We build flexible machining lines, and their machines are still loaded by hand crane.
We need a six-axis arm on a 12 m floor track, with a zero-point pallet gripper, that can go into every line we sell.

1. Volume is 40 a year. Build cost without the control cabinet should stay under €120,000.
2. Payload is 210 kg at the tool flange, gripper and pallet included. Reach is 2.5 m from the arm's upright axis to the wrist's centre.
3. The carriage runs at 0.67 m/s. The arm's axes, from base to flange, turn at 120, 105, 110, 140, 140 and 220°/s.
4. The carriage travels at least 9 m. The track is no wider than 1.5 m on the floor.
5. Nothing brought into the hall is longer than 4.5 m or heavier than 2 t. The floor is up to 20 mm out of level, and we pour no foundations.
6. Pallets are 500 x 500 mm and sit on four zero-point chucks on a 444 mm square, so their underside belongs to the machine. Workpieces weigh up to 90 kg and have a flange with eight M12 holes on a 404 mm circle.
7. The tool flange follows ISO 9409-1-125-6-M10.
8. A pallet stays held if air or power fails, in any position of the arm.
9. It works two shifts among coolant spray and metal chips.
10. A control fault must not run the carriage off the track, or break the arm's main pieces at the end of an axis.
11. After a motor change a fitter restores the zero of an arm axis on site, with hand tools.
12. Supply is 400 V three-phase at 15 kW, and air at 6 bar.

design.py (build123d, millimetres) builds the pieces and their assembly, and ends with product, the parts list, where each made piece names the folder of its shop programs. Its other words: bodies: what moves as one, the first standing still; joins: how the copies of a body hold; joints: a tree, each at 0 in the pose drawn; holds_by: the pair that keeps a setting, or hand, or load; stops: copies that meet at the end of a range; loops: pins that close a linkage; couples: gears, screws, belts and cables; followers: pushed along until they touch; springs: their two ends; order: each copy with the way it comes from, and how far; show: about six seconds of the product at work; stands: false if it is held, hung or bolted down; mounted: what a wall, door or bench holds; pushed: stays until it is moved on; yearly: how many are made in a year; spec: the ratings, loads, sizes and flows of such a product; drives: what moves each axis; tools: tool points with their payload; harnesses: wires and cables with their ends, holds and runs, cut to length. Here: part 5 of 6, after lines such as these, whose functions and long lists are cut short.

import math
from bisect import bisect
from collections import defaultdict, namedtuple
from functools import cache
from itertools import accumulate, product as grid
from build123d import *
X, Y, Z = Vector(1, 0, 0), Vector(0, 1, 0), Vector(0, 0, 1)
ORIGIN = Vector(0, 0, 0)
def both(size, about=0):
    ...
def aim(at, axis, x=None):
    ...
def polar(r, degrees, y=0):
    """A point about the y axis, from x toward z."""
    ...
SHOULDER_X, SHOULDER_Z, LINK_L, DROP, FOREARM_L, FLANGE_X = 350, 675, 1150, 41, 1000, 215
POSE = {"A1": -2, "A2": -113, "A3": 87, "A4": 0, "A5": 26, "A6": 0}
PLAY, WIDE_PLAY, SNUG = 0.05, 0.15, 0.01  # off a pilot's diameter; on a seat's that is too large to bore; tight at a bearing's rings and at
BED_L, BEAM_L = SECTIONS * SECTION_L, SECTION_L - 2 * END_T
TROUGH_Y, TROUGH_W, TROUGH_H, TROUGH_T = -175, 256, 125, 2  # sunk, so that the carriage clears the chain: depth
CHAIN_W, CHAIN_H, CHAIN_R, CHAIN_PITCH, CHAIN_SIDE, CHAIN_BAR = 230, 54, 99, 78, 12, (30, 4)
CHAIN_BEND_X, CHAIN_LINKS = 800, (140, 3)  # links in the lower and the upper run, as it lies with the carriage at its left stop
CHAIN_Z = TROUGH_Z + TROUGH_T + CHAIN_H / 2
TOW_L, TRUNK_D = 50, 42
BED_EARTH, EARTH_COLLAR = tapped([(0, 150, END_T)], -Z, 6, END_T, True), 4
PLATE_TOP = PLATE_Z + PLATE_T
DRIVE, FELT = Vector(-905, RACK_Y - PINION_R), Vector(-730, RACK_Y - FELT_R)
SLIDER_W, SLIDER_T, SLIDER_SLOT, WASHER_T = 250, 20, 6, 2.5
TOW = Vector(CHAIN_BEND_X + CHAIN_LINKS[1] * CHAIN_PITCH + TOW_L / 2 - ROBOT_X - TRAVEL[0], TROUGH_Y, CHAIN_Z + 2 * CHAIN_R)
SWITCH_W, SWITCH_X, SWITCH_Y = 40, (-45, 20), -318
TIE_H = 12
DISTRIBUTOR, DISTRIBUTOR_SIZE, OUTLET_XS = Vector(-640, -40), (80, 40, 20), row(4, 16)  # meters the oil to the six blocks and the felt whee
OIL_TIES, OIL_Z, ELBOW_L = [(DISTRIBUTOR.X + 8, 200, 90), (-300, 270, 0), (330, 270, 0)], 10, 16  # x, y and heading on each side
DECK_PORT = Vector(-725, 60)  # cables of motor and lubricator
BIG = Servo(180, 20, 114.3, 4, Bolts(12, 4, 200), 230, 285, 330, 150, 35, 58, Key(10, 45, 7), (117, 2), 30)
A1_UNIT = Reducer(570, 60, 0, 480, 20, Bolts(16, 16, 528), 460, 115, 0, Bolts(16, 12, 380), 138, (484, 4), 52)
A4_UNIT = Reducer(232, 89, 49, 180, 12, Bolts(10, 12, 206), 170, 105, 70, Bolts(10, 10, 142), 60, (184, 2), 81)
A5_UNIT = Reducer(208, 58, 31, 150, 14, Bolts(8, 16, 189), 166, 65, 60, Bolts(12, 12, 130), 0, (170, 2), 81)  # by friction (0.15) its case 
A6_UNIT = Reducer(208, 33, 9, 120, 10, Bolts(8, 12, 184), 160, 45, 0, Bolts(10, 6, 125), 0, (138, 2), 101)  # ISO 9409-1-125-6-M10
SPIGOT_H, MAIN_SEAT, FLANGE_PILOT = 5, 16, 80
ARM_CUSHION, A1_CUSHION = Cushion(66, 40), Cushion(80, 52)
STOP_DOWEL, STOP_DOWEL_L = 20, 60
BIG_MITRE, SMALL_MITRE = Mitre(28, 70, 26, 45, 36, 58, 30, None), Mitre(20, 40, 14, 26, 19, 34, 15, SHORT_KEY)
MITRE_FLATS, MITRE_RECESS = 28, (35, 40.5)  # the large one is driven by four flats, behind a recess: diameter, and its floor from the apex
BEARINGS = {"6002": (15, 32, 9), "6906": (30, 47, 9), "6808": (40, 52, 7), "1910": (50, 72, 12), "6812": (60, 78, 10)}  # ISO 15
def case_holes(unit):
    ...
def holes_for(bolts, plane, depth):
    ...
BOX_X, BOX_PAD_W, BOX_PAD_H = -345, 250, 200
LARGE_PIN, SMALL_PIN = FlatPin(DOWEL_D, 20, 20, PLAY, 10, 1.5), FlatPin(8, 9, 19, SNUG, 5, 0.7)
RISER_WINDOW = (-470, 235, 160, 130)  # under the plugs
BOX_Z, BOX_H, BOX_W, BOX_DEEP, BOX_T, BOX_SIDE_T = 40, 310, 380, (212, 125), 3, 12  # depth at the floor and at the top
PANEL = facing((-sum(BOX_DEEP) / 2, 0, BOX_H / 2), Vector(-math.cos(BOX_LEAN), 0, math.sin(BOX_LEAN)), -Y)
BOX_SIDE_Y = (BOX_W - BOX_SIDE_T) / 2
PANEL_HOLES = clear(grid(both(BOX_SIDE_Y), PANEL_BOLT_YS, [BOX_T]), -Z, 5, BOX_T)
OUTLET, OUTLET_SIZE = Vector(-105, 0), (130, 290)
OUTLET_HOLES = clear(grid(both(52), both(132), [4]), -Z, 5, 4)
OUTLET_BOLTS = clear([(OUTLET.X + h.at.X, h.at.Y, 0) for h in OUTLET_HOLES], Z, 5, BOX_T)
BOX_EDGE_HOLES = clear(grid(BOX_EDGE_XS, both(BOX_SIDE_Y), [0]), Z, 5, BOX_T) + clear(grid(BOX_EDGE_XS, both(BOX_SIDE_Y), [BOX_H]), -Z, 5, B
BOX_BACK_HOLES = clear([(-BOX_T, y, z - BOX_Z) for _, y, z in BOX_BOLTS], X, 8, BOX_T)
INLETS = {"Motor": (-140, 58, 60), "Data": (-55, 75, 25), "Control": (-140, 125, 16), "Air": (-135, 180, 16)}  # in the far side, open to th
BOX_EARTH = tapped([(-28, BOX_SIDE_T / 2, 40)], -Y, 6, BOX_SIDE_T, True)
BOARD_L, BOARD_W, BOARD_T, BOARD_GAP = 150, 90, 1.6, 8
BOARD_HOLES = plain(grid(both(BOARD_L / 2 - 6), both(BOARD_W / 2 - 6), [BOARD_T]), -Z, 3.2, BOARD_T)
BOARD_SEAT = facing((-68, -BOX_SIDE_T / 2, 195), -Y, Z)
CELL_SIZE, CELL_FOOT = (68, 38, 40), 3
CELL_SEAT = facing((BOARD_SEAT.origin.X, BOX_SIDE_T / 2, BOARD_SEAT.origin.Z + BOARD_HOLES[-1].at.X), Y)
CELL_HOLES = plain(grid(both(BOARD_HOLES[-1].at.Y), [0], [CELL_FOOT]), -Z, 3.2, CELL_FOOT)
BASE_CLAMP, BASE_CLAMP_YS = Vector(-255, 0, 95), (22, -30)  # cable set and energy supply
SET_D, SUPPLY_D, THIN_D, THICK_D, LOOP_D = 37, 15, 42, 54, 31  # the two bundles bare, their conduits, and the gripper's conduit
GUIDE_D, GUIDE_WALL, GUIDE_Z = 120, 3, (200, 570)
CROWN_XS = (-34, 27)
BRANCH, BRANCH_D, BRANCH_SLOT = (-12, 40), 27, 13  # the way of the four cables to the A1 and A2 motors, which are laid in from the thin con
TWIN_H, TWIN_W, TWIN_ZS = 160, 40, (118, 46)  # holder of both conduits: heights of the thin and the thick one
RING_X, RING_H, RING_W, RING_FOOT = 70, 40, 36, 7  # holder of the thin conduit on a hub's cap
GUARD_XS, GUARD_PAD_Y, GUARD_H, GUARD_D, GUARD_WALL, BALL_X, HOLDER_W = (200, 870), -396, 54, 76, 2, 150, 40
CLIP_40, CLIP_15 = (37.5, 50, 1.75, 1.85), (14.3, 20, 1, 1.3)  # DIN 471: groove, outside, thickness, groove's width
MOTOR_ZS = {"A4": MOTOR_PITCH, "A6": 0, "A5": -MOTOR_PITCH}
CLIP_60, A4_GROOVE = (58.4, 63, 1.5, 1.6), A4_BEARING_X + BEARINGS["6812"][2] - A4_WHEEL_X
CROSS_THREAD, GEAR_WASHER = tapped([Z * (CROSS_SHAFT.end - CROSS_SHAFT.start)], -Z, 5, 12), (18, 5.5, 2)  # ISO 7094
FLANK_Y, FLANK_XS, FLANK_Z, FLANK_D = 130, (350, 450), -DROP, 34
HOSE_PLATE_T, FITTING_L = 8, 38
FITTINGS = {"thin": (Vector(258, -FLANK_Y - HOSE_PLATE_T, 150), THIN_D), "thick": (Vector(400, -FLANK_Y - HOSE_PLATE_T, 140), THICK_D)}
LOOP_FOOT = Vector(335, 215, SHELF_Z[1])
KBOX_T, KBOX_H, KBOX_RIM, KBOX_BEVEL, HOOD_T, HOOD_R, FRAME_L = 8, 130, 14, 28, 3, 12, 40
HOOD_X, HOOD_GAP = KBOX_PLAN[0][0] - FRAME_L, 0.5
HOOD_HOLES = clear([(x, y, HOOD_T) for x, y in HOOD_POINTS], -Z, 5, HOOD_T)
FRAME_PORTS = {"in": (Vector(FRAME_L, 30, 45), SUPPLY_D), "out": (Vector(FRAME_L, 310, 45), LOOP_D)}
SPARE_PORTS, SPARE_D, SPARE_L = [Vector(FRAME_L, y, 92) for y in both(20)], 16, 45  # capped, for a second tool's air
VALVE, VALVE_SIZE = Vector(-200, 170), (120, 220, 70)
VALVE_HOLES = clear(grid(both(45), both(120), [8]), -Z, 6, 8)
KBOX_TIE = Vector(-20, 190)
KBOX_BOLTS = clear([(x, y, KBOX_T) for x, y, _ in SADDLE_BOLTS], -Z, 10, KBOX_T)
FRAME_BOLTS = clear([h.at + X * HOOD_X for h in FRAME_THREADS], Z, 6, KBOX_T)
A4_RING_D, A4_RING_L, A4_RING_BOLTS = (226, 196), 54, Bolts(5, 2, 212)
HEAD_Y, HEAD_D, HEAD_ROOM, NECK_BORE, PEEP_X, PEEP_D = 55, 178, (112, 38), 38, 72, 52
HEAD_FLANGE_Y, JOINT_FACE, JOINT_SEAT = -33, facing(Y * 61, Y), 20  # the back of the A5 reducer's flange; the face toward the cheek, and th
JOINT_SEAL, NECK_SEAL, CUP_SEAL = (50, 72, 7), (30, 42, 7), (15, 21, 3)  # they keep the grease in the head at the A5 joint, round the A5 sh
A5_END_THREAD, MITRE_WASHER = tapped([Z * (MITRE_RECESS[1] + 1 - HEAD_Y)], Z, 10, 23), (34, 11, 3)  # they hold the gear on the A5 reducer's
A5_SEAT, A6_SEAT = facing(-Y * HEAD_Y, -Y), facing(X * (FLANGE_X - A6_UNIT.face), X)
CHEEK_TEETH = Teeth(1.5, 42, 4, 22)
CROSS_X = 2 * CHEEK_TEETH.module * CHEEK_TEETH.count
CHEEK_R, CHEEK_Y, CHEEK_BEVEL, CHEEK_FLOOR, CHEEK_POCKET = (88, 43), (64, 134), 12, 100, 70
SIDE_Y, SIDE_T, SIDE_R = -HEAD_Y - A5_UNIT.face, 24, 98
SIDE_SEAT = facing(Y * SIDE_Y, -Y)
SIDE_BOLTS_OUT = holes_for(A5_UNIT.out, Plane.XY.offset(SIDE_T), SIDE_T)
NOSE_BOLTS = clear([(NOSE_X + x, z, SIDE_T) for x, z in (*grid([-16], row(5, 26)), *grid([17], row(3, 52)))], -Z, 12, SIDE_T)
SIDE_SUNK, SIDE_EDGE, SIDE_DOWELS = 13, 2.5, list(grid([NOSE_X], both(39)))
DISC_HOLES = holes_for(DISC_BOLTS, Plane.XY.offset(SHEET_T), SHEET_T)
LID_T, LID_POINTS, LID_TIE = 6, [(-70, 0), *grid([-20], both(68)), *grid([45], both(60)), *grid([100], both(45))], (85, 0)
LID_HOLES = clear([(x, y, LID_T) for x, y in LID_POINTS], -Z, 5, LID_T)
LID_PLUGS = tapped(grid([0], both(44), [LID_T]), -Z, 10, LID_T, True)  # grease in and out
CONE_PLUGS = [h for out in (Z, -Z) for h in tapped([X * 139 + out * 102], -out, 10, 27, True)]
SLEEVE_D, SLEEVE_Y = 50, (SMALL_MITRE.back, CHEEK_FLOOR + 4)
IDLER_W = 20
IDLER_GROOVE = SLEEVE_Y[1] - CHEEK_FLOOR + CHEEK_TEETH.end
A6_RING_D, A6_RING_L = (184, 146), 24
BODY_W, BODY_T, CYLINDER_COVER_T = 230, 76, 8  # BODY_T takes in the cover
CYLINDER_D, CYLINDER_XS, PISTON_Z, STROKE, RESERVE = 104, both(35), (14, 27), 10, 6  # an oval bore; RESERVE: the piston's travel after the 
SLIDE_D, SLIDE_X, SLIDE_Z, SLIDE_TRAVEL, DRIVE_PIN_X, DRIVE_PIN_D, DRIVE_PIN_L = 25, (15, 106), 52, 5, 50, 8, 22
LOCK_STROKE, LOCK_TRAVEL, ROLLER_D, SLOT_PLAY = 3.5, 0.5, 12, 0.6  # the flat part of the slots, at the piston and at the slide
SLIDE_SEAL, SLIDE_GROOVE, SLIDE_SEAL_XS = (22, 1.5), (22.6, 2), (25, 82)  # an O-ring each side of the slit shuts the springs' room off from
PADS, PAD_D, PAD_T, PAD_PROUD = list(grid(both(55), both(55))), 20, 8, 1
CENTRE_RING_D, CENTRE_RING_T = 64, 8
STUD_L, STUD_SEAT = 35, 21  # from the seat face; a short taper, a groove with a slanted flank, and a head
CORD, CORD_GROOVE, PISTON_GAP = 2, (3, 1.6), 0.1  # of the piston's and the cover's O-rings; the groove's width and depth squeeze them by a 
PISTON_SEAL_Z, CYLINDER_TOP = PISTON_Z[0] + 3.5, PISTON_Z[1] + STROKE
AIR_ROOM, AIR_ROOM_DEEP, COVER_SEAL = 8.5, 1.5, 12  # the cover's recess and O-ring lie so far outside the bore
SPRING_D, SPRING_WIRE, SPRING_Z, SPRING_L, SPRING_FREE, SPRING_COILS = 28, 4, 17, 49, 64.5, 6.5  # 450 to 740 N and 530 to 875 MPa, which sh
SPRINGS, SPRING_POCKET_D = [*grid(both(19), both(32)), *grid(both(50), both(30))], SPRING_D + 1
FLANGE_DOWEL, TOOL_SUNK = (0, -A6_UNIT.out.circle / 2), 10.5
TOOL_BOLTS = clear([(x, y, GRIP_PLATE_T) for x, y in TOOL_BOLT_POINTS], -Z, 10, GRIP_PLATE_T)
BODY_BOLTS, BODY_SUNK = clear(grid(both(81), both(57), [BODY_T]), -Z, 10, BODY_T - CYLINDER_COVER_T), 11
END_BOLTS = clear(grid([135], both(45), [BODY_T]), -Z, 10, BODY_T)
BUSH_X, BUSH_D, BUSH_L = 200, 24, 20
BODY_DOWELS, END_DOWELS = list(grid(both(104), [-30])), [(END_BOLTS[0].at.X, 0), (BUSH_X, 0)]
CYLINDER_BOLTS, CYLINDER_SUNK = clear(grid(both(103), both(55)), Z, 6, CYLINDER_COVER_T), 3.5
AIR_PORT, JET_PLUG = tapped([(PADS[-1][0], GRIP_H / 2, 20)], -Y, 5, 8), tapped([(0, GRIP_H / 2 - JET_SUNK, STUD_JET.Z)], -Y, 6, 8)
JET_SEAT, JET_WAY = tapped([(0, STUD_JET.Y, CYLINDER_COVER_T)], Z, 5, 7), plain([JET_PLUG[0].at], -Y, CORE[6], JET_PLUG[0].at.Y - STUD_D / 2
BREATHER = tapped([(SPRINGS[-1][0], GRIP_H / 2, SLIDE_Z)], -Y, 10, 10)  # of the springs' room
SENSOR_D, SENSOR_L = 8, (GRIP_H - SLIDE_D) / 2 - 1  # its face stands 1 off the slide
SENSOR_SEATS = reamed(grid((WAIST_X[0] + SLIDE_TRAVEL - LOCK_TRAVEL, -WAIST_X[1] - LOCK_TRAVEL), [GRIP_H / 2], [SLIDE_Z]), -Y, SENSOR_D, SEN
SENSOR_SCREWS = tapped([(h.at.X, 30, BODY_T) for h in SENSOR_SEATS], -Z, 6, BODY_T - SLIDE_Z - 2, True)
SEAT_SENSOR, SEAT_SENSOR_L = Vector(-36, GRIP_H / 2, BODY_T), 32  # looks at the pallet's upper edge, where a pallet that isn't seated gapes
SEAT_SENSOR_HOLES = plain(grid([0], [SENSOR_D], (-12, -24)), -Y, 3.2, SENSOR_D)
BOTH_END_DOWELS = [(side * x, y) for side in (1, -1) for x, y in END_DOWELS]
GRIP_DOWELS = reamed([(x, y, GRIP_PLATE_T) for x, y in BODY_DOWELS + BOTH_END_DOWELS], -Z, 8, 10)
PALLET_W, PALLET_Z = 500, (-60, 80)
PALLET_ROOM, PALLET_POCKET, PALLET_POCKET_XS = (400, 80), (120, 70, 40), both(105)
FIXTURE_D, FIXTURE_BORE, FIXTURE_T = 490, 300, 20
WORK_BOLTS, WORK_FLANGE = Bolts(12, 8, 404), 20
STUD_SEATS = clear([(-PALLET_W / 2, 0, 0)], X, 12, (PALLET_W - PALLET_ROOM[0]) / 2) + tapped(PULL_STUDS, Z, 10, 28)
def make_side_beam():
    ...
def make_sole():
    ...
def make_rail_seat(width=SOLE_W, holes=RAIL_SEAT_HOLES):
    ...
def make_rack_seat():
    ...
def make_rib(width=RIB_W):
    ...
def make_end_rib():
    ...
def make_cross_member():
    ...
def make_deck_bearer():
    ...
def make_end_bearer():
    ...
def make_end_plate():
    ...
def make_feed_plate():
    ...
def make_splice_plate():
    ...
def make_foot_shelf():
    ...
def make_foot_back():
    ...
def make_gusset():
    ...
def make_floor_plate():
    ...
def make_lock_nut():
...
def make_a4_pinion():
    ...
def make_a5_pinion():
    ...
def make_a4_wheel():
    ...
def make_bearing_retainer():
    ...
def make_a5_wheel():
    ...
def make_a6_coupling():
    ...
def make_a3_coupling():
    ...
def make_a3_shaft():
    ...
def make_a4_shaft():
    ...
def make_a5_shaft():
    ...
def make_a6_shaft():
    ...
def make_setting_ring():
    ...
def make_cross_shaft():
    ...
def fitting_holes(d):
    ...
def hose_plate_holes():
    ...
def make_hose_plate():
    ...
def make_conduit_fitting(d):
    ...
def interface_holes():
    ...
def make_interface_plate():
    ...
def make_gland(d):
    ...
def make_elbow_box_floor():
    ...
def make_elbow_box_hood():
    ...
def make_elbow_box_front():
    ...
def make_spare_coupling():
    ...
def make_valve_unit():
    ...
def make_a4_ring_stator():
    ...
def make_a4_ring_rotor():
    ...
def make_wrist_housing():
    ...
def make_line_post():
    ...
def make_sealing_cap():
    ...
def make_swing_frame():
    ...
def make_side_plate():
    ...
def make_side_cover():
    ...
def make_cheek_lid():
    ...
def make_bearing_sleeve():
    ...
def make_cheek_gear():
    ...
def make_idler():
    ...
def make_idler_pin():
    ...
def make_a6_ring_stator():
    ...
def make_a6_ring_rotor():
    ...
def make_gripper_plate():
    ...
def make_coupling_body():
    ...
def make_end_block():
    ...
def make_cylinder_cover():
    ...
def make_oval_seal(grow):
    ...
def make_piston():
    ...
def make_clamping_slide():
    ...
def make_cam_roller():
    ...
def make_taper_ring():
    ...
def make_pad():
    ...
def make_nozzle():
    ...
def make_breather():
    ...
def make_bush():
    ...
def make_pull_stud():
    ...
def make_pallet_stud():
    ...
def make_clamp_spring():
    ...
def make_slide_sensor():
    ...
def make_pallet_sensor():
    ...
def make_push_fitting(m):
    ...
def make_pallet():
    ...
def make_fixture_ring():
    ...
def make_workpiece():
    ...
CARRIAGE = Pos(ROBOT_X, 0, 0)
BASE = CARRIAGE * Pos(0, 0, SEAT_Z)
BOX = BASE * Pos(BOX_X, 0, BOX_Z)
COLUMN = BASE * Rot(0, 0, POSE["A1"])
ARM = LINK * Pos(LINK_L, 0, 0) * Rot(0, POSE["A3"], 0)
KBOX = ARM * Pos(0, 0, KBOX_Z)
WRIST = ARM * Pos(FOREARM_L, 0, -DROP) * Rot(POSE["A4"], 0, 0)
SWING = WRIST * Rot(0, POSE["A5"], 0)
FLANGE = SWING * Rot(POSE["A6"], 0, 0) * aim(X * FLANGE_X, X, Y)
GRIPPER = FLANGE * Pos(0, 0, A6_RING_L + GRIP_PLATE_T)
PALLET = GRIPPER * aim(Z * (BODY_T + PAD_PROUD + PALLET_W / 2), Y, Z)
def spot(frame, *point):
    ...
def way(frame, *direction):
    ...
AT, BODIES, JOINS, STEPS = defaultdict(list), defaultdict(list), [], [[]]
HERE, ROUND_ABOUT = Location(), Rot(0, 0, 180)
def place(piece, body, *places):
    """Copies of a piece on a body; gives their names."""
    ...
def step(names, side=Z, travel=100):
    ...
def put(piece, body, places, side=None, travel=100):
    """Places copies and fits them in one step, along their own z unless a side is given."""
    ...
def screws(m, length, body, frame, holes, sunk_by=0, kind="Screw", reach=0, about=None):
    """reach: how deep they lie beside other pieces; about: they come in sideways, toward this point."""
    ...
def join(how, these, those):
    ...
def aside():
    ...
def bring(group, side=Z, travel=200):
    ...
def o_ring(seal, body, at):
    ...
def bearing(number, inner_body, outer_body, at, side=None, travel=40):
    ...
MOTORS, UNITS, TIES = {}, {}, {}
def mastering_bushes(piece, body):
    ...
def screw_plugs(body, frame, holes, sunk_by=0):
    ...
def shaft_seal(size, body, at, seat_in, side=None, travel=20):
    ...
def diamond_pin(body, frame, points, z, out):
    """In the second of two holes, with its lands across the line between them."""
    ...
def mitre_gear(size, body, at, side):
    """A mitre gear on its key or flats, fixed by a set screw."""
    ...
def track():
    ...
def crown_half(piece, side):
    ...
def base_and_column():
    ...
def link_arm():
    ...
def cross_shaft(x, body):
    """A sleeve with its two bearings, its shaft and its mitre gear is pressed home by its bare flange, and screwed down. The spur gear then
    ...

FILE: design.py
def swing_frame():
    out = way(SWING, Y)
    join("press", put("Sealing cap", "wrist", WRIST * aim(X * (PEEP_X - 8), X), travel=20), ["Wrist housing-1"])
    at = WRIST * A5_SEAT.location
    o_ring(A5_UNIT.seal, "wrist", at)
    aside()
    parts = {"case": place("A5 reducer case", "wrist", at)[0], "output": place("A5 reducer output", "swing frame", SWING * A5_SEAT.location)[0], "input": place("A5 reducer input", "A5 input", at)[0]}
    step(parts.values())
    put("Large mitre gear", "A5 input", WRIST * aim(ORIGIN, -Y), out)
    floor = WRIST * aim(-Y * MITRE_RECESS[1], Y)
    put("Washer M10", "A5 input", floor)
    put("Screw M10x25", "A5 input", floor * Pos(0, 0, MITRE_WASHER[2]))
    bring("A5 reducer", -out)
    screws(8, 40, "wrist", at, case_holes(A5_UNIT), A5_UNIT.sunk)
    UNITS["A5"] = parts
    inner, outer = bearing("1910", "swing frame", "wrist", WRIST * JOINT_FACE.offset(-JOINT_SEAT).location)
    shaft_seal(JOINT_SEAL, "wrist", WRIST * JOINT_FACE.offset(-JOINT_SEAL[2] - 0.5).location, ["Wrist housing-1"])
    frame = put("Swing frame", "swing frame", SWING, way(SWING, X), 200)
    join("press", outer + inner, ["Wrist housing-1", *cross_shaft(0, "first cross shaft")])
    side = SWING * SIDE_SEAT.location
    join("press", put("Dowel 12x30", "swing frame", [side * Pos(x, y, -16) for x, y in SIDE_DOWELS]), frame)
    put("Side plate", "swing frame", side)
    screws(12, 30, "swing frame", side, SIDE_BOLTS_OUT, SIDE_SUNK)
    screws(12, 35, "swing frame", side, NOSE_BOLTS, SIDE_SUNK)
    mastering_bushes("Swing frame", "swing frame")
    screw_plugs("swing frame", SWING, CONE_PLUGS, 2)
    put("Side cover", "swing frame", side * Pos(0, 0, SIDE_T))
    screws(5, 12, "swing frame", side * Pos(0, 0, SIDE_T), DISC_HOLES, kind="Button screw")
    cross_shaft(CROSS_X, "second cross shaft")
    at = SWING * aim((CROSS_X / 2, CHEEK_FLOOR, 0), Y)
    pin = put("Idler pin", "swing frame", at)
    aside()
    idler = put("Idler", "idler", at * Pos(0, 0, SLEEVE_Y[1] - CHEEK_FLOOR) * Rot(0, 0, POSE["A5"] + 180 / CHEEK_TEETH.count))
    for back, side in ((IDLER_W, -out), (BEARINGS["6002"][2], out)):
        inner, outer = bearing("6002", "swing frame", "idler", at * Pos(0, 0, IDLER_GROOVE - back), side)
        join("press", inner + outer, pin + idler)
    bring("idler", out, 50)
    join("press", pin, frame)
    put("Circlip 15", "swing frame", at * Pos(0, 0, IDLER_GROOVE + 0.1), travel=10)
    lid = SWING * aim(Y * CHEEK_Y[1], Y)
    put("Cheek lid", "swing frame", lid)
    screws(5, 16, "swing frame", lid, LID_HOLES, kind="Button screw")
    screw_plugs("swing frame", lid, LID_PLUGS)
    TIES["cheek"] = put("Tie mount", "swing frame", lid * Pos(*LID_TIE, LID_T), travel=20)
    at = SWING * A6_SEAT.location
    o_ring(A6_UNIT.seal, "swing frame", at)
    aside()
    bent = Rot(0, 0, POSE["A5"])
    parts = {part: place(f"A6 reducer {part}", body, at * turn)[0] for part, body, turn in (("case", "swing frame", HERE), ("output", "gripper", HERE), ("input", "A6 input", bent))}
    step(parts.values())
    mitre_gear(SMALL_MITRE, "A6 input", SWING * aim(X * CROSS_X, X) * bent, way(SWING, -X))
    bring("A6 reducer", way(SWING, X))
    screws(8, 40, "swing frame", at, case_holes(A6_UNIT), A6_UNIT.sunk)
    UNITS["A6"] = parts


def boxes():
    aside()
    put("Box shell", "carriage", BOX)
    aside()
    far = BOX * Pos(0, BOX_SIDE_Y)
    put("Inlet side", "carriage", far)
    for name, (x, z, d) in INLETS.items():
        at = BOX * aim((x, BOX_W / 2, z), -Y)
        put(f"{name} inlet", "carriage", at, travel=30)
        put(f"Lock ring M{d}", "carriage", at, Y, 14)
    put("Earth stud", "carriage", far * aim(BOX_EARTH[0].at, Y), travel=20)
    board = far * BOARD_SEAT.location
    put("Board spacer", "carriage", [board * Pos(h.at.X, h.at.Y) for h in BOARD_HOLES])
    put("Encoder board", "carriage", board * Pos(0, 0, BOARD_GAP))
    screws(3, 20, "carriage", board * Pos(0, 0, BOARD_GAP), BOARD_HOLES)
    bring("board", Y)
    aside()
    near = BOX * Pos(0, -BOX_SIDE_Y)
    put("Box side", "carriage", near)
    put("Back-up cell", "carriage", near * CELL_SEAT.location)
    screws(3, 12, "carriage", AT["Back-up cell"][0], CELL_HOLES)
    bring("cell", -Y)
    screws(5, 12, "carriage", BOX, BOX_EDGE_HOLES[:4], kind="Button screw")
    screws(5, 12, "carriage", BOX, BOX_EDGE_HOLES[4:], kind="Button screw")
    bring("connector box", [-X * 70, -Y * 700])
    screws(8, 16, "carriage", BOX, BOX_BACK_HOLES)
    at = ARM * aim(-Y * FLANK_Y, -Y)
    put("Hose plate", "arm", at, travel=20)
    screws(10, 25, "arm", at, hose_plate_holes()[0])
    for name, (centre, d) in FITTINGS.items():
        put(f"Conduit fitting {d}", "arm", ARM * aim(centre, -Y))
        screws(5, 45, "arm", ARM * aim(centre, -Y), fitting_holes(d))
    plate = put("Interface plate", "arm", ARM, way(ARM, Y))
    screws(10, 25, "arm", ARM, interface_holes())
    join("press", put(f"Gland {LOOP_D}", "arm", ARM * Pos(LOOP_FOOT)), plate)
    put("Elbow box floor", "arm", KBOX)
    screws(10, 25, "arm", KBOX, KBOX_BOLTS)
    at = KBOX * Pos(HOOD_X, 0, KBOX_T)
    front = put("Elbow box front", "arm", at)
    screws(6, 20, "arm", KBOX, FRAME_BOLTS)
    for port, d in FRAME_PORTS.values():
        join("press", put(f"Gland {d}", "arm", at * aim(port, X), travel=15), front)
    join("press", put("Spare coupling", "arm", [at * aim(port, X) for port in SPARE_PORTS], travel=25), front)
    put("Valve unit", "arm", KBOX * Pos(VALVE.X, VALVE.Y, KBOX_T))
    screws(6, 16, "arm", AT["Valve unit"][0], VALVE_HOLES)
    TIES["elbow"] = put("Tie mount", "arm", KBOX * aim(KBOX_TIE, -Z), travel=20)


def lids():
    crown_half("Crown cap", -1)
    panel = BOX * PANEL.location
    aside()
    put("Box panel", "carriage", panel)
    put("Media outlet", "carriage", panel * Pos(OUTLET.X, 0, BOX_T), travel=20)
    screws(5, 12, "carriage", AT["Media outlet"][0], OUTLET_HOLES, kind="Button screw")
    put("Nut M5", "carriage", [panel * aim(h.at, -Z) for h in OUTLET_BOLTS], travel=10)
    bring("panel", way(panel, Z), 60)
    screws(5, 12, "carriage", panel, PANEL_HOLES, kind="Button screw", reach=60)
    put("Elbow box hood", "arm", KBOX * Pos(0, 0, KBOX_T), travel=140)
    screws(5, 10, "arm", KBOX * Pos(0, 0, KBOX_T), HOOD_HOLES, kind="Button screw")


def gripper():
    ahead, back, up = way(GRIPPER, Z), way(GRIPPER, -Z), way(GRIPPER, Y)
    plate = FLANGE * Pos(0, 0, A6_RING_L)
    step(place("A6 feed-through stator", "swing frame", FLANGE) + place("A6 feed-through rotor", "gripper", FLANGE), ahead)
    aside()  # its pins are pressed in on the bench, so that no force goes through the wrist's bearings
    adapter = put("Gripper plate", "gripper", plate)
    pins = put("Dowel 8x28", "gripper", [GRIPPER * Pos(x, y, 0.5 - GRIP_DOWELS[0].depth) for x, y in (BODY_DOWELS[0], *BOTH_END_DOWELS)], travel=20)
    pins += diamond_pin("gripper", GRIPPER, BODY_DOWELS, 0, Z) + put("Dowel 10x50", "gripper", FLANGE * Pos(*FLANGE_DOWEL, -11), back, 30)
    join("press", pins, adapter)
    bring("gripper plate", ahead, 60)
    screws(10, 45, "gripper", plate, TOOL_BOLTS, TOOL_SUNK)
    aside()
    housing = put("Coupling body", "gripper", GRIPPER)
    join("press", put("Taper ring", "gripper", GRIPPER * Pos(0, 0, BODY_T - CENTRE_RING_T)), housing)
    join("press", put("Pad", "gripper", [GRIPPER * Pos(x, y, BODY_T + PAD_PROUD - PAD_T) for x, y in PADS]), housing)
    put("Nozzle", "gripper", GRIPPER * aim(JET_SEAT[0].at, -Z), travel=10)
    screws(6, 6, "gripper", GRIPPER, JET_PLUG, kind="Screw plug")
    put("Breather", "gripper", GRIPPER * aim(BREATHER[0].at, Y), travel=10)
    outward = {}
    for body, side in (("left slide", X), ("right slide", -X)):
        aside()
        line, at = GRIPPER * aim(Z * SLIDE_Z, side), GRIPPER * aim(Z * SLIDE_Z + side * DRIVE_PIN_X, Y)
        jaw = put("Clamping slide", body, line)
        roller = put("Cam roller", body, at, back, 30)
        fast = put("Drive pin", body, at * Pos(0, 0, -DRIVE_PIN_L / 2), travel=30)
        for x, end in zip(SLIDE_SEAL_XS, (-Z, Z)):
            fast += put("O-ring {}x{}".format(*SLIDE_SEAL), body, line * Pos(0, 0, x), way(line, end), 30)
        join("press", fast, jaw)
        bring(body, way(GRIPPER, side), 110)
        outward |= dict.fromkeys(jaw + roller + fast, way(GRIPPER, side))
    put("Clamp spring", "gripper", [GRIPPER * Pos(x, y, SPRING_Z) for x, y in SPRINGS], back)
    aside()
    piston = put("Piston", "piston", GRIPPER) + put("Piston seal", "piston", GRIPPER * Pos(0, 0, PISTON_SEAL_Z), back, 10)
    join("press", piston[1:], piston[:1])
    bring("piston", back, 70)
    STEPS[-1][-1]["aside"] = {copy: side * -(RESERVE * LOCK_TRAVEL / LOCK_STROKE) for copy, side in outward.items()}  # the slides are pushed right in for it
    aside()
    put("Cylinder cover", "gripper", GRIPPER)
    put("Cover seal", "gripper", GRIPPER * Pos(0, 0, CYLINDER_COVER_T - CORD_GROOVE[1] / 2), travel=10)
    bring("cylinder cover", back, 30)
    screws(6, 25, "gripper", GRIPPER, CYLINDER_BOLTS, CYLINDER_SUNK, "Button screw")
    put("Slide sensor", "gripper", [GRIPPER * aim(h.at, Y) for h in SENSOR_SEATS], travel=70)
    put("Pallet sensor", "gripper", GRIPPER * Pos(SEAT_SENSOR), up)
    screws(3, 12, "gripper", AT["Pallet sensor"][0], SEAT_SENSOR_HOLES)
    mastering_bushes("Coupling body", "gripper")
    put("Set screw M6x8", "gripper", [GRIPPER * Pos(h.at.X, h.at.Y, SLIDE_Z + (SENSOR_D - PLAY) / 2 + 8) for h in SENSOR_SCREWS], travel=25)
    put("Air fitting", "gripper", GRIPPER * aim(AIR_PORT[0].at, Y), travel=10)
    bring("coupling", ahead)
    screws(10, 80, "gripper", GRIPPER, BODY_BOLTS, BODY_SUNK)
    for at in (GRIPPER, GRIPPER * ROUND_ABOUT):
        end = put("End block", "gripper", at)
        screws(10, 80, "gripper", at, END_BOLTS, BODY_SUNK)
        join("press", put("Bush", "gripper", at * Pos(BUSH_X, 0, BODY_T - BUSH_L)), end)
    aside()
    pallet = put("Pallet", "pallet", PALLET)
    for h in STUD_SEATS[1:]:
        at = PALLET * aim(h.at, -h.along)
        put("Pallet stud", "pallet", at)
        put("Screw M10x45", "pallet", at * Pos(0, 0, STUD_SEAT))
    join("press", put("Flat-sided pin", "pallet", [PALLET * aim((2 - PALLET_W / 2, y, 0), -X) for y in both(BUSH_X)]), pallet)
    put("Fixture ring", "pallet", PALLET * Pos(0, 0, PALLET_Z[1]))
    work = PALLET * Pos(0, 0, PALLET_Z[1] + FIXTURE_T)
    put("Workpiece", "pallet", work)
    screws(12, 60, "pallet", work, holes_for(WORK_BOLTS, Plane.XY.offset(WORK_FLANGE), WORK_FLANGE))
    put("Pull stud", "pallet", PALLET * aim(STUD_SEATS[0].at, -X))
    at = PALLET * aim(-X * PALLET_ROOM[0] / 2, X)
    put("Washer M12", "pallet", at, [ahead * 80, -up * 100])
    put("Screw M12x70", "pallet", at * Pos(0, 0, WASHER_T), [ahead * 80, -up * 100])
    bring("pallet", ahead, 60)
    STEPS[-1][-1]["aside"] = {copy: side * SLIDE_TRAVEL for copy, side in outward.items()} | dict.fromkeys(piston, ahead * STROKE)  # the air opens the coupling for it


track()
base_and_column()
link_arm()
boxes()
gripper()
lids()


# ---------------------------------------------------------------- wiring where no conduit covers it
# The cabinet (left out) holds the main switch, a breaker for each rail, the seven drives, the brake outputs and the stop circuit, which cuts the drives and drops the brakes.
# Rails, all from the cabinet through the energy chain:
#   400 V, three phases from each drive, in a screened cable to each motor: A4, A5 and A6 7.5 A in 1.5 mm2; track, A1, A2 and A3 in 4 mm2,
#   24 V from each brake output: 1 A on the large motors, 0.6 A on the small, on two cores of the same cable
#   24 V, 0.4 A for the encoder board (fuse F1), which gives 5 V, 0.1 A and RS-485 to the encoders of A1 to A6 at J1 to J6
#     the last core of each encoder and data cable is its screen's drain wire; the board leads these through its brass spacers to the earthed box
#   5 V, 0.1 A and RS-485 from the track's drive to its encoder
#   24 V, 2 A for inputs and outputs: both overtravel switches, the lubricator, the gripper's valve and its three sensors
#     the arm lifts a pallet only with LOCKED and SEATED, and leaves one only with OPEN; each is a sensor that sees metal, so a broken wire stops it
#   3.6 V from the back-up cell at J9, through a diode, for the turn counts of A1 to A6 while the cabinet is off
#   earth: a core to each motor, and 10 mm2 to a stud on the bed and to one on the connector box, whose bare faces bond base frame and carriage
#   air at 6 bar to the valve, and from there through the feed-throughs of A4 and A6 to the gripper's piston

POWER = [("U", "black"), ("V", "brown"), ("W", "grey"), ("PE", "green-yellow"), ("BRAKE+", "red"), ("BRAKE-", "blue")]
SIGNALS = [("IO 24V", "brown", 0.1), ("OPEN", "white", 0.01), ("IO 0V", "blue", 0.1), ("LOCKED", "black", 0.01), ("SEATED", "grey", 0.01)]
CONTROL = [("OPEN", "white", 0.01), ("IO 24V", "brown", 0.3), ("LOCKED", "green", 0.01), ("SEATED", "yellow", 0.01), ("AIR OK", "grey", 0.01), ("RELEASE", "pink", 0.1), ("IO 0V", "blue", 0.4)]
DATA = [("+24V", "brown", 0.4), ("GND", "blue", 0.4), ("BUS_B", "yellow", 0.03), ("BUS_A", "green", 0.03), ("SCREEN", "grey", 0)]
AXES = list(POSE)


def plug(copy, by, frame, at, out, **more):
    return {"on": copy, "by": by, "at": spot(frame, at), "out": way(frame, out), **more}


def hold(copy, frame, at, along=X, how="by"):
    return {how: copy, "at": spot(frame, at), "along": way(frame, along)}


def frame_of(copy):
    piece, _, number = copy.rpartition("-")
    return AT[piece][int(number) - 1]


def grip(copy, at=ORIGIN, along=X):
    return hold(copy, frame_of(copy), at, along)


def tie(copy, bundle):
    return hold(copy, frame_of(copy), Z * (TIE_H + bundle / 2), how="tie")


def covered(cover, *via):
    return {"via": list(via), "cover": cover}


def cable(kind, start, end, cores, pins=(None, None)):
    own = range(1, len(cores) + 1)
    return {"kind": kind, "from": start, "to": end, "cores": [[net, str(a), str(b), colour, amps] for (net, colour, amps), a, b in zip(cores, pins[0] or own, pins[1] or own)]}


def hose(d, start, end):
    return {"kind": f"black PU hose {d}x{d - 2}", "d": d, "from": start, "to": end}

def motor_plugs(axis, angled=False):
    motor = MOTORS[axis]
    kind, more = "M23" if motor["size"] is BIG else "M17", {"exit": way(motor["at"], -Z)} if angled else {}
    return {f"{axis} {what}": plug(motor["encoder"], f"{kind} {poles}", motor["at"], mouth, X, keyed=f"{what} insert; marked {axis}, and cut to reach only it", **more)
            for what, poles, mouth in zip(("power", "encoder"), (6, 7), servo_sockets(motor["size"]))}


def power_cable(axis, start, end):
    """The two thin brake cores lie in the gaps between the four thick ones."""
    d, copper, amps, thin, brake = (12.2, 4, 14, 0.75, 1) if MOTORS[axis]["size"] is BIG else (8.8, 1.5, 7.5, 0.5, 0.6)
    first = 6 * [*AXES, "track"].index(axis) + 1
    cores = [(f"{axis} {net}", colour + f" {thin} mm2" * ("BRAKE" in net), a) for (net, colour), a in zip(POWER, (amps, amps, amps, 0, brake, brake))]
    pins = [None if name.endswith("power") else range(first, first + 6) for name in (start, end)]
    return cable(f"6x{copper} screened robot cable 600 V", start, end, cores, pins) | {"d": d}


def encoder_cable(axis, start, pins=None):
    rail = "track " * (axis == "track")
    cores = [(rail + "+5V", "red", 0.1), (rail + "GND", "black", 0.1), (f"{axis}_B", "yellow", 0.03), (f"{axis}_A", "green", 0.03), (rail + "VBAT", "orange", 0.001), (rail + "GND", "white", 0.001)]
    return cable("7x0.25 screened robot cable", start, f"{axis} encoder", [*cores, (rail + "SCREEN", "grey", 0)], (pins, None)) | {"d": 6.1}


def sensor_cable(signal, start, end, pins, amps=0.05, copper=0.34):
    return cable(f"3x{copper} robot cable", start, end, [("IO 24V", "brown", amps), ("IO 0V", "blue", amps), (signal, "black", 0.01)], (pins, (1, 3, 4)))


def inlet_plugs(side):
    """The plugs inside (Z) the connector box, or the angled ones outside (-Z) it."""
    kinds = {"Motor": "heavy-duty 36", "Data": "M23 5", "Control": "M12 8", "Air": "fitting"}
    plugs = {name: plug(f"{name} inlet-1", kind, frame_of(f"{name} inlet-1"), Z * (BOX_SIDE_T + 12 if side == Z else -12), side, row=X) for name, kind in kinds.items()}
    plugs["Motor"] |= {"amps": 25}
    for name, down in (("Motor", -Z), ("Data", -Z), ("Control", polar(1, -30))) * (side != Z):
        plugs[name] |= {"exit": down}
    return plugs


def earth(stud, out):
    return plug(stud, "ring M6", frame_of(stud), Z * EARTH_COLLAR, out, row=way(frame_of(stud), Z))


def pair(name, copy, frame, middle, apart, out):
    """An air port beside the sensors' socket."""
    return {f"{name} air": plug(copy, "fitting", frame, Vector(middle) + apart, out), f"{name} plug": plug(copy, "M8 5", frame, Vector(middle) - apart, out)}


def lines(start, end):
    return [hose(6, f"{start} air", f"{end} air"), cable("5x0.25 robot cable", f"{start} plug", f"{end} plug", SIGNALS)]


def oil_outlet(k, side):
    return plug("Oil distributor-1", "fitting", frame_of("Oil distributor-1"), (OUTLET_XS[k], side * DISTRIBUTOR_SIZE[1] / 2, OIL_Z), Y * side)


def block_lines(name, side, first, lead):
    """From the distributor to one row of blocks."""
    ends = {f"block {k}": plug(f"Oil elbow-{first + k}", "fitting", frame_of(f"Oil elbow-{first + k}"), (ELBOW_L, 0, OIL_Z), X) for k in (1, 2, 3)}
    return {"name": f"Oil to the {name} blocks", "after": TIES["far"][-1], "ends": {**ends, **{f"outlet {k}": oil_outlet(k, side) for k in (1, 2, 3)}},
            "holds": {f"tie {k}": tie(mount, d) for k, mount, d in zip((1, 2, 3), TIES[name], (9, 8, 4))},
            "runs": [*([f"outlet {k}", lead, "tie 1"] for k in (1, 2, 3)), ["tie 1", 390, "tie 2", 645, "tie 3"],
                     *([f"tie {k}", length, f"block {k}"] for k, length in enumerate((340, 210, 220), 1))],
            "cables": [hose(4, f"outlet {k}", f"block {k}") for k in (1, 2, 3)]}


def slack_turn(length, radii, z, rise, end):
    """From the base clamp round A1's axis and up the tube. The turn winds and unwinds with A1, which leaves less than 130 degrees of twist a metre."""
    turn = [spot(BASE, (X * r).rotate(Axis.Z, 90 - 70 * k) + Z * z) for k, r in enumerate(radii)]
    return covered("sleeve", "foot", length, *turn, spot(BASE, *rise, GUIDE_Z[0] + 30), end)


def column_holds(k):
    """Of the cable set (0) or the energy supply (1), from the base up and round the column."""
    return {"foot": grip("Base clamp-1", (0, BASE_CLAMP_YS[k], BASE_CLAMP.Z)), "crown": grip("Cable crown-1", (CROWN_XS[k], 0, 15), Z),
            **{f"twin {n}": grip(f"Twin holder-{copy}", Z * TWIN_ZS[k]) for n, copy in enumerate((2, 3, 1), 1)}}


INSIDE, VALVE_FACE, A4_RING = inlet_plugs(Z), frame_of("Valve unit-1") * Pos(VALVE_SIZE[0] / 2, 0, 45), frame_of("A4 feed-through stator-1")
THIN, THICK, LOOP = "conduit 31", "conduit 40", "conduit 23"
EARTH_WIRE = "10 mm2 green-yellow flex"
HARNESSES = [
    {"name": "Bed earth", "ends": {"cabinet": {"by": "open", "at": Vector(BED_L + EARTH_COLLAR + 3, 0, 10), "out": Z}, "stud": earth("Earth stud-1", -Y)},
     "runs": [["cabinet", 130, "stud"]], "wires": [["PE", "cabinet.1", "stud.1", EARTH_WIRE]]},
    {"name": "Track set", "after": "Lubricator-1",
     "ends": {"cabinet": {"by": "open", "at": Vector(BED_L, TROUGH_Y, CHAIN_Z), "out": -X}, **inlet_plugs(-Z), **motor_plugs("track", True), "earth": earth("Earth stud-2", (Y - X).normalized()),
              "lubricator": plug("Lubricator-1", "M12 4", frame_of("Lubricator-1"), (40, 180.5, 120), Y),
              **{f"switch {k}": plug(f"Overtravel switch-{k}", "lead", frame_of(f"Overtravel switch-{k}"), (SWITCH_X[0], 0, -SWITCH_W / 2), -X) for k in (1, 2)}},
     "holds": {"anchor": grip("Chain bracket-1", along=-X), "tow": grip("Chain bracket-2", along=-X), "tie 1": tie(TIES["plate"][0], 40),
               **{f"tie {k}": {**tie(mount, d), "after": mount} for k, mount, d in zip((2, 3, 4), TIES["plate"][1:], (18, 5, 5))}},
     "runs": [covered("ties", "cabinet", 260, "anchor"), {"via": ["anchor", round(sum(CHAIN_LINKS) * CHAIN_PITCH + math.pi * CHAIN_R + TOW_L), "tow"], "chain": True},
              covered("ties", "tow", 485, spot(CARRIAGE, TOW + (145, 118)), "tie 1", 380, "tie 2"), ["tow", 270, "tie 3", 200, "tie 4", 135, "switch 2"],
              covered("ties", "tie 1", 520, "Motor"), ["tie 1", 540, "Data"], ["tie 1", 615, spot(BASE, BOX_X - 86, 225, BOX_Z + 50), "Control"], ["tie 1", 695, "Air"],
              ["tie 1", 555, spot(BASE, *RISER_WINDOW[:2], -30), "earth"], ["tow", 175, "switch 1"],
              *(["tie 2", length, spot(CARRIAGE, DECK_PORT + Z * PLATE_TOP), end] for end, length in (("track power", 595), ("track encoder", 625), ("lubricator", 400)))],
     "wires": [["PE", "cabinet.71", "earth.1", EARTH_WIRE]],
     "cables": [*(power_cable(axis, "cabinet", "Motor") for axis in AXES), power_cable("track", "cabinet", "track power"), encoder_cable("track", "cabinet", range(43, 50)),
                cable("5x0.5 screened robot cable", "cabinet", "Data", DATA, (range(50, 55), None)), cable("7x0.34 robot cable", "cabinet", "Control", CONTROL, (range(55, 62), None)),
                sensor_cable("LEFT END", "cabinet", "switch 1", range(62, 65)), sensor_cable("RIGHT END", "cabinet", "switch 2", range(65, 68)),
                sensor_cable("OIL LOW", "cabinet", "lubricator", range(68, 71), 0.8), hose(8, "cabinet", "Air")]},
    block_lines("near", -1, 0, 150),
    block_lines("far", 1, 3, 230),
    {"name": "Oil line", "after": TIES["far"][-1],
     "ends": {"pump": plug("Lubricator-1", "fitting", frame_of("Lubricator-1"), (40, 180.5, 75), Y),
              "inlet": plug("Oil distributor-1", "fitting", frame_of("Oil distributor-1"), (-DISTRIBUTOR_SIZE[0] / 2, 0, OIL_Z), -X)},
     "runs": [["pump", 245, "inlet"]], "cables": [hose(4, "pump", "inlet")]},
    {"name": "Oil to the felt wheel", "after": TIES["far"][-1],
     "ends": {"outlet": oil_outlet(0, 1), "felt": plug("Oil fitting-1", "fitting", frame_of("Oil fitting-1"), Z * 16, Z, row=X)},
     "runs": [["outlet", 310, spot(CARRIAGE, FELT + (25, -70, PLATE_TOP + 60)), "felt"]], "cables": [hose(4, "outlet", "felt")]},
    {"name": "Cell lead", "after": "Valve unit-1",
     "ends": {"cell": plug("Back-up cell-1", "lead", frame_of("Back-up cell-1"), Z * CELL_SIZE[2], Z), "J9": {"board": "Encoder board-1", "ref": "J9"}},
     "runs": [covered("twisted", "cell", 340, "J9")], "wires": [["CELL", "cell.1", "J9.1", "AWG24 red", 0.01], ["GND", "cell.2", "J9.2", "AWG24 black", 0.01]]},
    {"name": "Cable set", "after": "Interface plate-1",
     "ends": {"Motor": INSIDE["Motor"], **{f"J{axis[1]}": {"board": "Encoder board-1", "ref": f"J{axis[1]}", "keyed": f"marked {axis}"} for axis in AXES},
              **{name: end for axis in AXES for name, end in motor_plugs(axis, axis in MOTOR_ZS).items()}},
     "holds": {**column_holds(0), "fork": {"at": spot(COLUMN, -22, 12, GUIDE_Z[1] - 120), "along": Z}, "branch": grip("Cable crown-1", (*BRANCH, 15), Z),
               "shoulder": grip("Ring holder-1", Z * RING_H), "elbow": grip("Ring holder-2", Z * RING_H),
               "arm": grip(f"Conduit fitting {THIN_D}-1", Z * FITTING_L / 2, Z), "fan": {**tie(TIES["elbow"][0], 28), "after": TIES["elbow"][0]}},
     "runs": [covered("ties", "Motor", 280, "foot"), *([f"J{k}", length, "foot"] for k, length in enumerate((290, 300, 310, 325, 340, 365), 1)),
              slack_turn(1430, (210, 220, 190), 35, (-18, 5), "fork"), ["fork", 137, "crown"], ["fork", 139, "branch"],
              *(["branch", length, spot(COLUMN, -5, 150, 680), spot(COLUMN, -70, 250, 715), f"A1 {what}"] for what, length in (("power", 560), ("encoder", 465))),
              *(["branch", length, spot(COLUMN, 60, 170, 700), f"A2 {what}"] for what, length in (("power", 360), ("encoder", 345))),
              covered(THIN, "crown", 670, spot(COLUMN, -30, 130, 745), spot(COLUMN, -60, 290, 660), "twin 1", 725, spot(COLUMN, -520, 200, 608), "twin 2", 615, spot(COLUMN, -400, -380, 590), "twin 3",
                      800, spot(COLUMN, 150, -440, 470), spot(COLUMN, 380, -350, 520), "shoulder", LINK_L - 2 * RING_X + 5, "elbow", 835, spot(ARM, 30, -350, 130), spot(ARM, 190, -330, 230), "arm"),
              covered("ties", "arm", 550, spot(ARM, 210, 110, 152), "fan"),
              *(["fan", length, spot(ARM, -260, 320, 80), f"A3 {what}"] for what, length in (("power", 535), ("encoder", 505))),
              *(["fan", length, end] for end, length in (("A4 power", 440), ("A4 encoder", 440), ("A5 power", 555), ("A5 encoder", 610), ("A6 power", 485), ("A6 encoder", 505)))],
     "cables": [c for axis in AXES for c in (power_cable(axis, "Motor", f"{axis} power"), encoder_cable(axis, f"J{axis[1]}"))]},
    {"name": "Data link", "after": "Encoder board-1", "ends": {"Data": INSIDE["Data"], "J7": {"board": "Encoder board-1", "ref": "J7"}},
     "runs": [["Data", 220, "J7"]], "cables": [cable("5x0.25 screened robot cable", "Data", "J7", DATA)]},
    {"name": "Energy supply", "after": "Valve unit-1",
     "ends": {"Control": INSIDE["Control"], "Air": {**INSIDE["Air"], "after": "Air inlet-1"}, "valve": plug("Valve unit-1", "M12 8", VALVE_FACE, -Y * 50, X, fitted_in_place=True), "valve air": plug("Valve unit-1", "fitting", VALVE_FACE, -Y * 85, X)},
     "holds": {**column_holds(1), "shoulder": grip("Ball holder-1", (BALL_X, 0, GUARD_H)), "elbow": grip("Ball holder-2", (BALL_X, 0, GUARD_H)),
               "arm": grip(f"Conduit fitting {THICK_D}-1", Z * FITTING_L / 2, Z), "box": grip(f"Gland {SUPPLY_D}-1", Z * 5, Z)},
     "runs": [["Control", 330, "foot"], ["Air", 375, "foot"], slack_turn(1450, (170, 200, 170), 100, (25, -5), "crown"),
              covered(THICK, "crown", 790, spot(COLUMN, 45, 130, 745), spot(COLUMN, 0, 300, 630), "twin 1", 725, spot(COLUMN, -520, 200, 536), "twin 2", 615, spot(COLUMN, -400, -380, 515), "twin 3",
                      960, spot(COLUMN, 200, -480, 420), spot(COLUMN, 400, -470, 450), spot(COLUMN, 405, -455, 570), "shoulder", GUARD_XS[1] - GUARD_XS[0] + 2 * BALL_X + 2, "elbow", 1005, spot(ARM, 60, -460, 150), spot(ARM, 300, -400, 240), "arm"),
              ["arm", 315, "box"], ["box", 340, "valve"], ["box", 385, "valve air"]],
     "cables": [cable("7x0.34 robot cable", "Control", "valve", CONTROL), hose(8, "Air", "valve air")]},
    {"name": "Forearm line", "after": "Valve unit-1",
     "ends": {**pair("valve", "Valve unit-1", VALVE_FACE, Y * 70, Y * 16, X), **pair("A4", "A4 feed-through stator-1", A4_RING, (0, -A4_RING_D[0] / 2 - 19, 4), X * 11, -Z)},
     "holds": {"box": grip(f"Gland {LOOP_D}-2", Z * 5, Z), "shelf": grip(f"Gland {LOOP_D}-1", Z * 5, Z)},
     "runs": [["valve air", 385, "box"], ["valve plug", 360, "box"], covered(LOOP, "box", 315, spot(ARM, 346, 250, 230), "shelf"), ["shelf", 430, "A4 air"], ["shelf", 405, "A4 plug"]],
     "cables": lines("valve", "A4")},
    {"name": "Wrist line",
     "ends": {**pair("A4", "A4 feed-through rotor-1", A4_RING, (0, -91, A4_RING_L + 4), X * 10, Z), **pair("A6", "A6 feed-through stator-1", FLANGE, (112, 0, 1), Y * 42, -Z)},
     "holds": {name: tie(TIES[name][0], 12) for name in ("neck", "cheek")},
     "runs": [["A4 air", 130, "neck"], ["A4 plug", 105, "neck"], covered("sleeve", "neck", 285, spot(WRIST, -50, 165, 0), "cheek"),
              ["cheek", 165, "A6 air"], ["cheek", 145, "A6 plug"]],
     "cables": lines("A4", "A6")},
    {"name": "Gripper air", "ends": {"A6": plug("A6 feed-through rotor-1", "fitting", GRIPPER, (8, FLANGE_PILOT / 2 - 0.5, -7), Y), "piston": plug("Air fitting-1", "fitting", frame_of("Air fitting-1"), Z * 16, Z)},
     "runs": [["A6", 155, spot(GRIPPER, 31, 125, 7), "piston"]], "cables": [hose(6, "A6", "piston")]},
    {"name": "Gripper sensors",
     "ends": {"A6": plug("A6 feed-through rotor-1", "lead", GRIPPER, (-7, FLANGE_PILOT / 2 - 0.5, -7), Y, pitch=1.5),
              **{name: plug(f"Slide sensor-{k}", "M8 4", frame_of(f"Slide sensor-{k}"), Z * 6, Z, exit=way(GRIPPER, side), keyed="marked") for name, k, side in (("open", 1, -X), ("locked", 2, X))},
              "seated": plug("Pallet sensor-1", "lead", frame_of("Pallet sensor-1"), (0, SENSOR_D / 2, -SEAT_SENSOR_L), -Z)},
     "holds": {"fork": {"at": spot(GRIPPER, -7, 80, -6), "along": way(GRIPPER, Y)}},
     "runs": [covered("sleeve", "A6", 42, "fork"), ["fork", 120, "open"], ["fork", 115, "locked"], ["fork", 62, "seated"]],
     "cables": [sensor_cable(name.upper(), "A6", name, (1, 3, pin), 0.02, 0.14) for name, pin in (("open", 2), ("locked", 4), ("seated", 5))]},
]


# ---------------------------------------------------------------- the assembly

def copies(piece, shape):
    return [at * shape for at in AT[piece]]


if __name__ == "__main__":
    assembly = Compound(children=[
        *copies("Floor plate", make_floor_plate()),  # Floor plate
        *copies("Jack stud", make_jack_stud()),  # Jack stud
        *copies("Lock nut", make_lock_nut()),  # Lock nut
        *copies("Cross member", make_cross_member()),  # Cross member
        *copies("Sole", make_sole()),  # Sole
        *copies("Side beam", make_side_beam()),  # Side beam
        *copies("Rail seat", make_rail_seat()),  # Rail seat
        *copies("Rack seat", make_rack_seat()),  # Rack seat
        *copies("Rib", make_rib()),  # Rib
        *copies("End rib", make_end_rib()),  # End rib
        *copies("Foot shelf", make_foot_shelf()),  # Foot shelf
        *copies("Foot back", make_foot_back()),  # Foot back
        *copies("Gusset", make_gusset()),  # Gusset
        *copies("Deck bearer", make_deck_bearer()),  # Deck bearer
        *copies("Chain trough", make_chain_trough()),  # Chain trough
        *copies("Stop bearer", make_stop_bearer()),  # Stop bearer
        *copies("End bearer", make_end_bearer()),  # End bearer
        *copies("End deck", make_end_deck()),  # End deck
        *copies("End plate", make_end_plate()),  # End plate
        *copies("Feed plate", make_feed_plate()),  # Feed plate
        *copies("Splice plate", make_splice_plate()),  # Splice plate
        *copies("Left deck", make_left_deck()),  # Left deck
        *copies("Deck", make_deck()),  # Deck
        *copies("Right deck", make_right_deck()),  # Right deck
        *copies("Rail cover", make_rail_cover()),  # Rail cover
        *copies("Guide rail", make_guide_rail()),  # Guide rail
        *copies("End rail", half_of(make_guide_rail(), 1)),  # End rail
        *copies("Guide block", make_guide_block()),  # Guide block
        *copies("Rack", make_rack()),  # Rack
        *copies("Left end rack", half_of(make_rack(), 1)),  # Left end rack
        *copies("Right end rack", half_of(make_rack(), -1)),  # Right end rack
        *copies("Track pinion", make_track_pinion()),  # Track pinion
        *copies("Felt wheel", make_felt_wheel()),  # Felt wheel
        *copies("Felt axle", make_felt_axle()),  # Felt axle
        *copies("Energy chain", make_energy_chain()),  # Energy chain
        *copies("Chain bracket", make_chain_bracket()),  # Chain bracket
        *copies("Stop block", make_stop_block()),  # Stop block
        *copies("Stop foot", make_stop_foot()),  # Stop foot
        *copies("Stop face", make_stop_face()),  # Stop face
        *copies("Stop gusset", make_gusset()),  # Stop gusset
        *copies("Buffer", make_buffer()),  # Buffer
        *copies("Limit cam", make_limit_cam()),  # Limit cam
        *copies("Carriage plate", make_carriage_plate()),  # Carriage plate
        *copies("Tow pad", make_tow_pad()),  # Tow pad
        *copies("Riser top", make_riser_top()),  # Riser top
        *copies("Riser post", make_riser_post()),  # Riser post
        *copies("Riser side", make_riser_side()),  # Riser side
        *copies("Riser end", make_riser_end()),  # Riser end
        *copies("Gearbox plate", make_gearbox_plate()),  # Gearbox plate
        *copies("Gearbox case", make_gearbox_case()),  # Gearbox case
        *copies("Gearbox output", make_gearbox_output()),  # Gearbox output
        *copies("Pinion washer", make_pinion_washer()),  # Pinion washer
        *copies("Washer M12", make_washer(24, 13, WASHER_T)),  # Washer M12
        *copies("Washer M5", make_washer(*GEAR_WASHER)),  # Washer M5
        *copies("Washer M10", make_washer(*MITRE_WASHER)),  # Washer M10
        *copies("Grommet", make_grommet()),  # Grommet
        *copies("Earth stud", make_earth_stud()),  # Earth stud
        *copies("Gearbox input", make_gearbox_input()),  # Gearbox input
        *copies("Lubricator", make_lubricator()),  # Lubricator
        *copies("Oil distributor", make_oil_distributor()),  # Oil distributor
        *copies("Oil elbow", make_oil_elbow()),  # Oil elbow
        *copies("Overtravel switch", make_overtravel_switch()),  # Overtravel switch
        *copies("Tie mount", make_tie_mount()),  # Tie mount
        *copies("Base frame", make_base_frame()),  # Base frame
        *copies("Trailing stop", make_trailing_stop()),  # Trailing stop
        *copies("Stop pivot", make_stop_pivot()),  # Stop pivot
        *copies("Stop dog", make_stop_dog()),  # Stop dog
        *copies("Stop bracket", make_stop_bracket()),  # Stop bracket
        *copies("Stop abutment", make_stop_abutment()),  # Stop abutment
        *copies("Buffer block", make_buffer_block()),  # Buffer block
        *copies("Shear dowel", make_dowel(STOP_DOWEL + SNUG, STOP_DOWEL_L)),  # Shear dowel
        *copies("A1 buffer", make_crash_buffer(A1_CUSHION)),  # A1 buffer
        *copies("Axis buffer", make_crash_buffer(ARM_CUSHION)),  # Axis buffer
        *copies("Base clamp", make_base_clamp()),  # Base clamp
        *copies("Box shell", make_box_shell()),  # Box shell
        *copies("Box side", make_box_side()),  # Box side
        *copies("Inlet side", make_inlet_side()),  # Inlet side
        *copies("Box panel", make_box_panel()),  # Box panel
        *copies("Media outlet", make_media_outlet()),  # Media outlet
        *copies("Motor inlet", make_inlet("Motor")),  # Motor inlet
        *copies("Data inlet", make_inlet("Data")),  # Data inlet
        *copies("Control inlet", make_inlet("Control")),  # Control inlet
        *copies("Air inlet", make_inlet("Air")),  # Air inlet
        *copies("Lock ring M60", make_inlet_nut("Motor")),  # Lock ring M60
        *copies("Lock ring M25", make_inlet_nut("Data")),  # Lock ring M25
        *copies("Lock ring M16", make_inlet_nut("Air")),  # Lock ring M16
        *copies("Encoder board", make_encoder_board()),  # Encoder board
        *copies("Board spacer", make_board_spacer()),  # Board spacer
        *copies("Back-up cell", make_backup_cell()),  # Back-up cell
        *copies("Column", make_column()),  # Column
        *copies("A1 pinion", make_a1_pinion()),  # A1 pinion
        *copies("Cable tube", make_cable_tube()),  # Cable tube
        *copies("Tube mouth", make_tube_mouth()),  # Tube mouth
        *copies("Cable crown", make_cable_crown()),  # Cable crown
        *copies("Crown cap", make_crown_cap()),  # Crown cap
        *copies("Tail stay", make_tail_stay()),  # Tail stay
        *copies("Side stay", make_side_stay()),  # Side stay
        *copies("Twin holder", make_twin_holder()),  # Twin holder
        *copies("Balancer pin", make_balancer_pin()),  # Balancer pin
        *copies("Balancer cylinder", make_balancer_cylinder()),  # Balancer cylinder
        *copies("Balancer rod", make_balancer_rod()),  # Balancer rod
        *copies("Circlip 40", make_circlip(CLIP_40)),  # Circlip 40
        *copies("Circlip 15", make_circlip(CLIP_15)),  # Circlip 15
        *copies("Link arm", make_link_arm()),  # Link arm
        *copies("Hub cap", make_hub_cap()),  # Hub cap
        *copies("Ring holder", make_ring_holder()),  # Ring holder
        *copies("Ball holder", make_ball_holder()),  # Ball holder
        *copies("Guard tube", make_guard_tube()),  # Guard tube
        *copies("Arm", make_arm()),  # Arm
        *copies("Motor plate", make_motor_plate()),  # Motor plate
        *copies("A3 shaft", make_a3_shaft()),  # A3 shaft
        *copies("A3 coupling", make_a3_coupling()),  # A3 coupling
        *copies("A4 pinion", make_a4_pinion()),  # A4 pinion
        *copies("A5 pinion", make_a5_pinion()),  # A5 pinion
        *copies("A4 wheel", make_a4_wheel()),  # A4 wheel
        *copies("Bearing retainer", make_bearing_retainer()),  # Bearing retainer
        *copies("Snap ring 60", make_circlip(CLIP_60)),  # Snap ring 60
        *copies("A5 wheel", make_a5_wheel()),  # A5 wheel
        *copies("A6 coupling", make_a6_coupling()),  # A6 coupling
        *copies("A4 shaft", make_a4_shaft()),  # A4 shaft
        *copies("A5 shaft", make_a5_shaft()),  # A5 shaft
        *copies("A6 shaft", make_a6_shaft()),  # A6 shaft
        *copies("Needle cup", make_needle_cup()),  # Needle cup
        *copies("Steady bearing", make_steady_bearing()),  # Steady bearing
        *copies("Thrust bearing", make_thrust_bearing()),  # Thrust bearing
        *copies("Setting ring", make_setting_ring()),  # Setting ring
        *copies("Hose plate", make_hose_plate()),  # Hose plate
        *copies("Conduit fitting 42", make_conduit_fitting(THIN_D)),  # Conduit fitting 42
        *copies("Conduit fitting 54", make_conduit_fitting(THICK_D)),  # Conduit fitting 54
        *copies("Interface plate", make_interface_plate()),  # Interface plate
        *copies("Gland 31", make_gland(LOOP_D)),  # Gland 31
        *copies("Gland 15", make_gland(SUPPLY_D)),  # Gland 15
        *copies("Elbow box floor", make_elbow_box_floor()),  # Elbow box floor
        *copies("Elbow box front", make_elbow_box_front()),  # Elbow box front
        *copies("Spare coupling", make_spare_coupling()),  # Spare coupling
        *copies("Elbow box hood", make_elbow_box_hood()),  # Elbow box hood
        *copies("Valve unit", make_valve_unit()),  # Valve unit
        *copies("A4 feed-through stator", make_a4_ring_stator()),  # A4 feed-through stator
        *copies("A4 feed-through rotor", make_a4_ring_rotor()),  # A4 feed-through rotor
        *copies("Wrist housing", make_wrist_housing()),  # Wrist housing
        *copies("Line post", make_line_post()),  # Line post
        *copies("Sealing cap", make_sealing_cap()),  # Sealing cap
        *copies("Large mitre gear", make_mitre_gear(BIG_MITRE)),  # Large mitre gear
        *copies("Small mitre gear", make_mitre_gear(SMALL_MITRE)),  # Small mitre gear
        *copies("Swing frame", make_swing_frame()),  # Swing frame
        *copies("Side plate", make_side_plate()),  # Side plate
        *copies("Side cover", make_side_cover()),  # Side cover
        *copies("Cheek lid", make_cheek_lid()),  # Cheek lid
        *copies("Bearing sleeve", make_bearing_sleeve()),  # Bearing sleeve
        *copies("Cross shaft", make_cross_shaft()),  # Cross shaft
        *copies("Cheek gear", make_cheek_gear()),  # Cheek gear
        *copies("Idler", make_idler()),  # Idler
        *copies("Idler pin", make_idler_pin()),  # Idler pin
        *copies("A6 feed-through stator", make_a6_ring_stator()),  # A6 feed-through stator
        *copies("A6 feed-through rotor", make_a6_ring_rotor()),  # A6 feed-through rotor
        *copies("Gripper plate", make_gripper_plate()),  # Gripper plate
        *copies("Coupling body", make_coupling_body()),  # Coupling body
        *copies("End block", make_end_block()),  # End block
        *copies("Cylinder cover", make_cylinder_cover()),  # Cylinder cover
        *copies("Piston", make_piston()),  # Piston
        *copies("Piston seal", make_oval_seal(-CORD_GROOVE[1] / 2)),  # Piston seal
        *copies("Cover seal", make_oval_seal(COVER_SEAL)),  # Cover seal
        *copies("Nozzle", make_nozzle()),  # Nozzle
        *copies("Breather", make_breather()),  # Breather
        *copies("Clamping slide", make_clamping_slide()),  # Clamping slide
        *copies("Cam roller", make_cam_roller()),  # Cam roller
        *copies("Drive pin", make_dowel(DRIVE_PIN_D + SNUG, DRIVE_PIN_L)),  # Drive pin
        *copies("Clamp spring", make_clamp_spring()),  # Clamp spring
        *copies("Taper ring", make_taper_ring()),  # Taper ring
        *copies("Pad", make_pad()),  # Pad
        *copies("Bush", make_bush()),  # Bush
        *copies("Flat-sided pin", make_flat_sided_pin(LARGE_PIN)),  # Flat-sided pin
        *copies("Diamond pin", make_flat_sided_pin(SMALL_PIN)),  # Diamond pin
        *copies("Mastering bush", make_mastering_bush()),  # Mastering bush
        *copies("Slide sensor", make_slide_sensor()),  # Slide sensor
        *copies("Pallet sensor", make_pallet_sensor()),  # Pallet sensor
        *copies("Air fitting", make_push_fitting(5)),  # Air fitting
        *copies("Oil fitting", make_push_fitting(10)),  # Oil fitting
        *copies("Pallet", make_pallet()),  # Pallet
        *copies("Pull stud", make_pull_stud()),  # Pull stud
        *copies("Pallet stud", make_pallet_stud()),  # Pallet stud
        *copies("Fixture ring", make_fixture_ring()),  # Fixture ring
        *copies("Workpiece", make_workpiece()),  # Workpiece
        *copies("A1 reducer case", make_reducer_case(A1_UNIT)),  # A1 reducer case
        *copies("A1 reducer input", make_reducer_input(A1_UNIT)),  # A1 reducer input
        *copies("A1 reducer output", make_reducer_output(A1_UNIT)),  # A1 reducer output
        *copies("A4 reducer case", make_reducer_case(A4_UNIT)),  # A4 reducer case
        *copies("A4 reducer input", make_reducer_input(A4_UNIT)),  # A4 reducer input
        *copies("A4 reducer output", make_reducer_output(A4_UNIT)),  # A4 reducer output
        *copies("A5 reducer case", make_reducer_case(A5_UNIT)),  # A5 reducer case
        *copies("A5 reducer input", make_reducer_input(A5_UNIT)),  # A5 reducer input
        *copies("A5 reducer output", make_reducer_output(A5_UNIT)),  # A5 reducer output
        *copies("A6 reducer case", make_reducer_case(A6_UNIT)),  # A6 reducer case
        *copies("A6 reducer input", make_reducer_input(A6_UNIT)),  # A6 reducer input
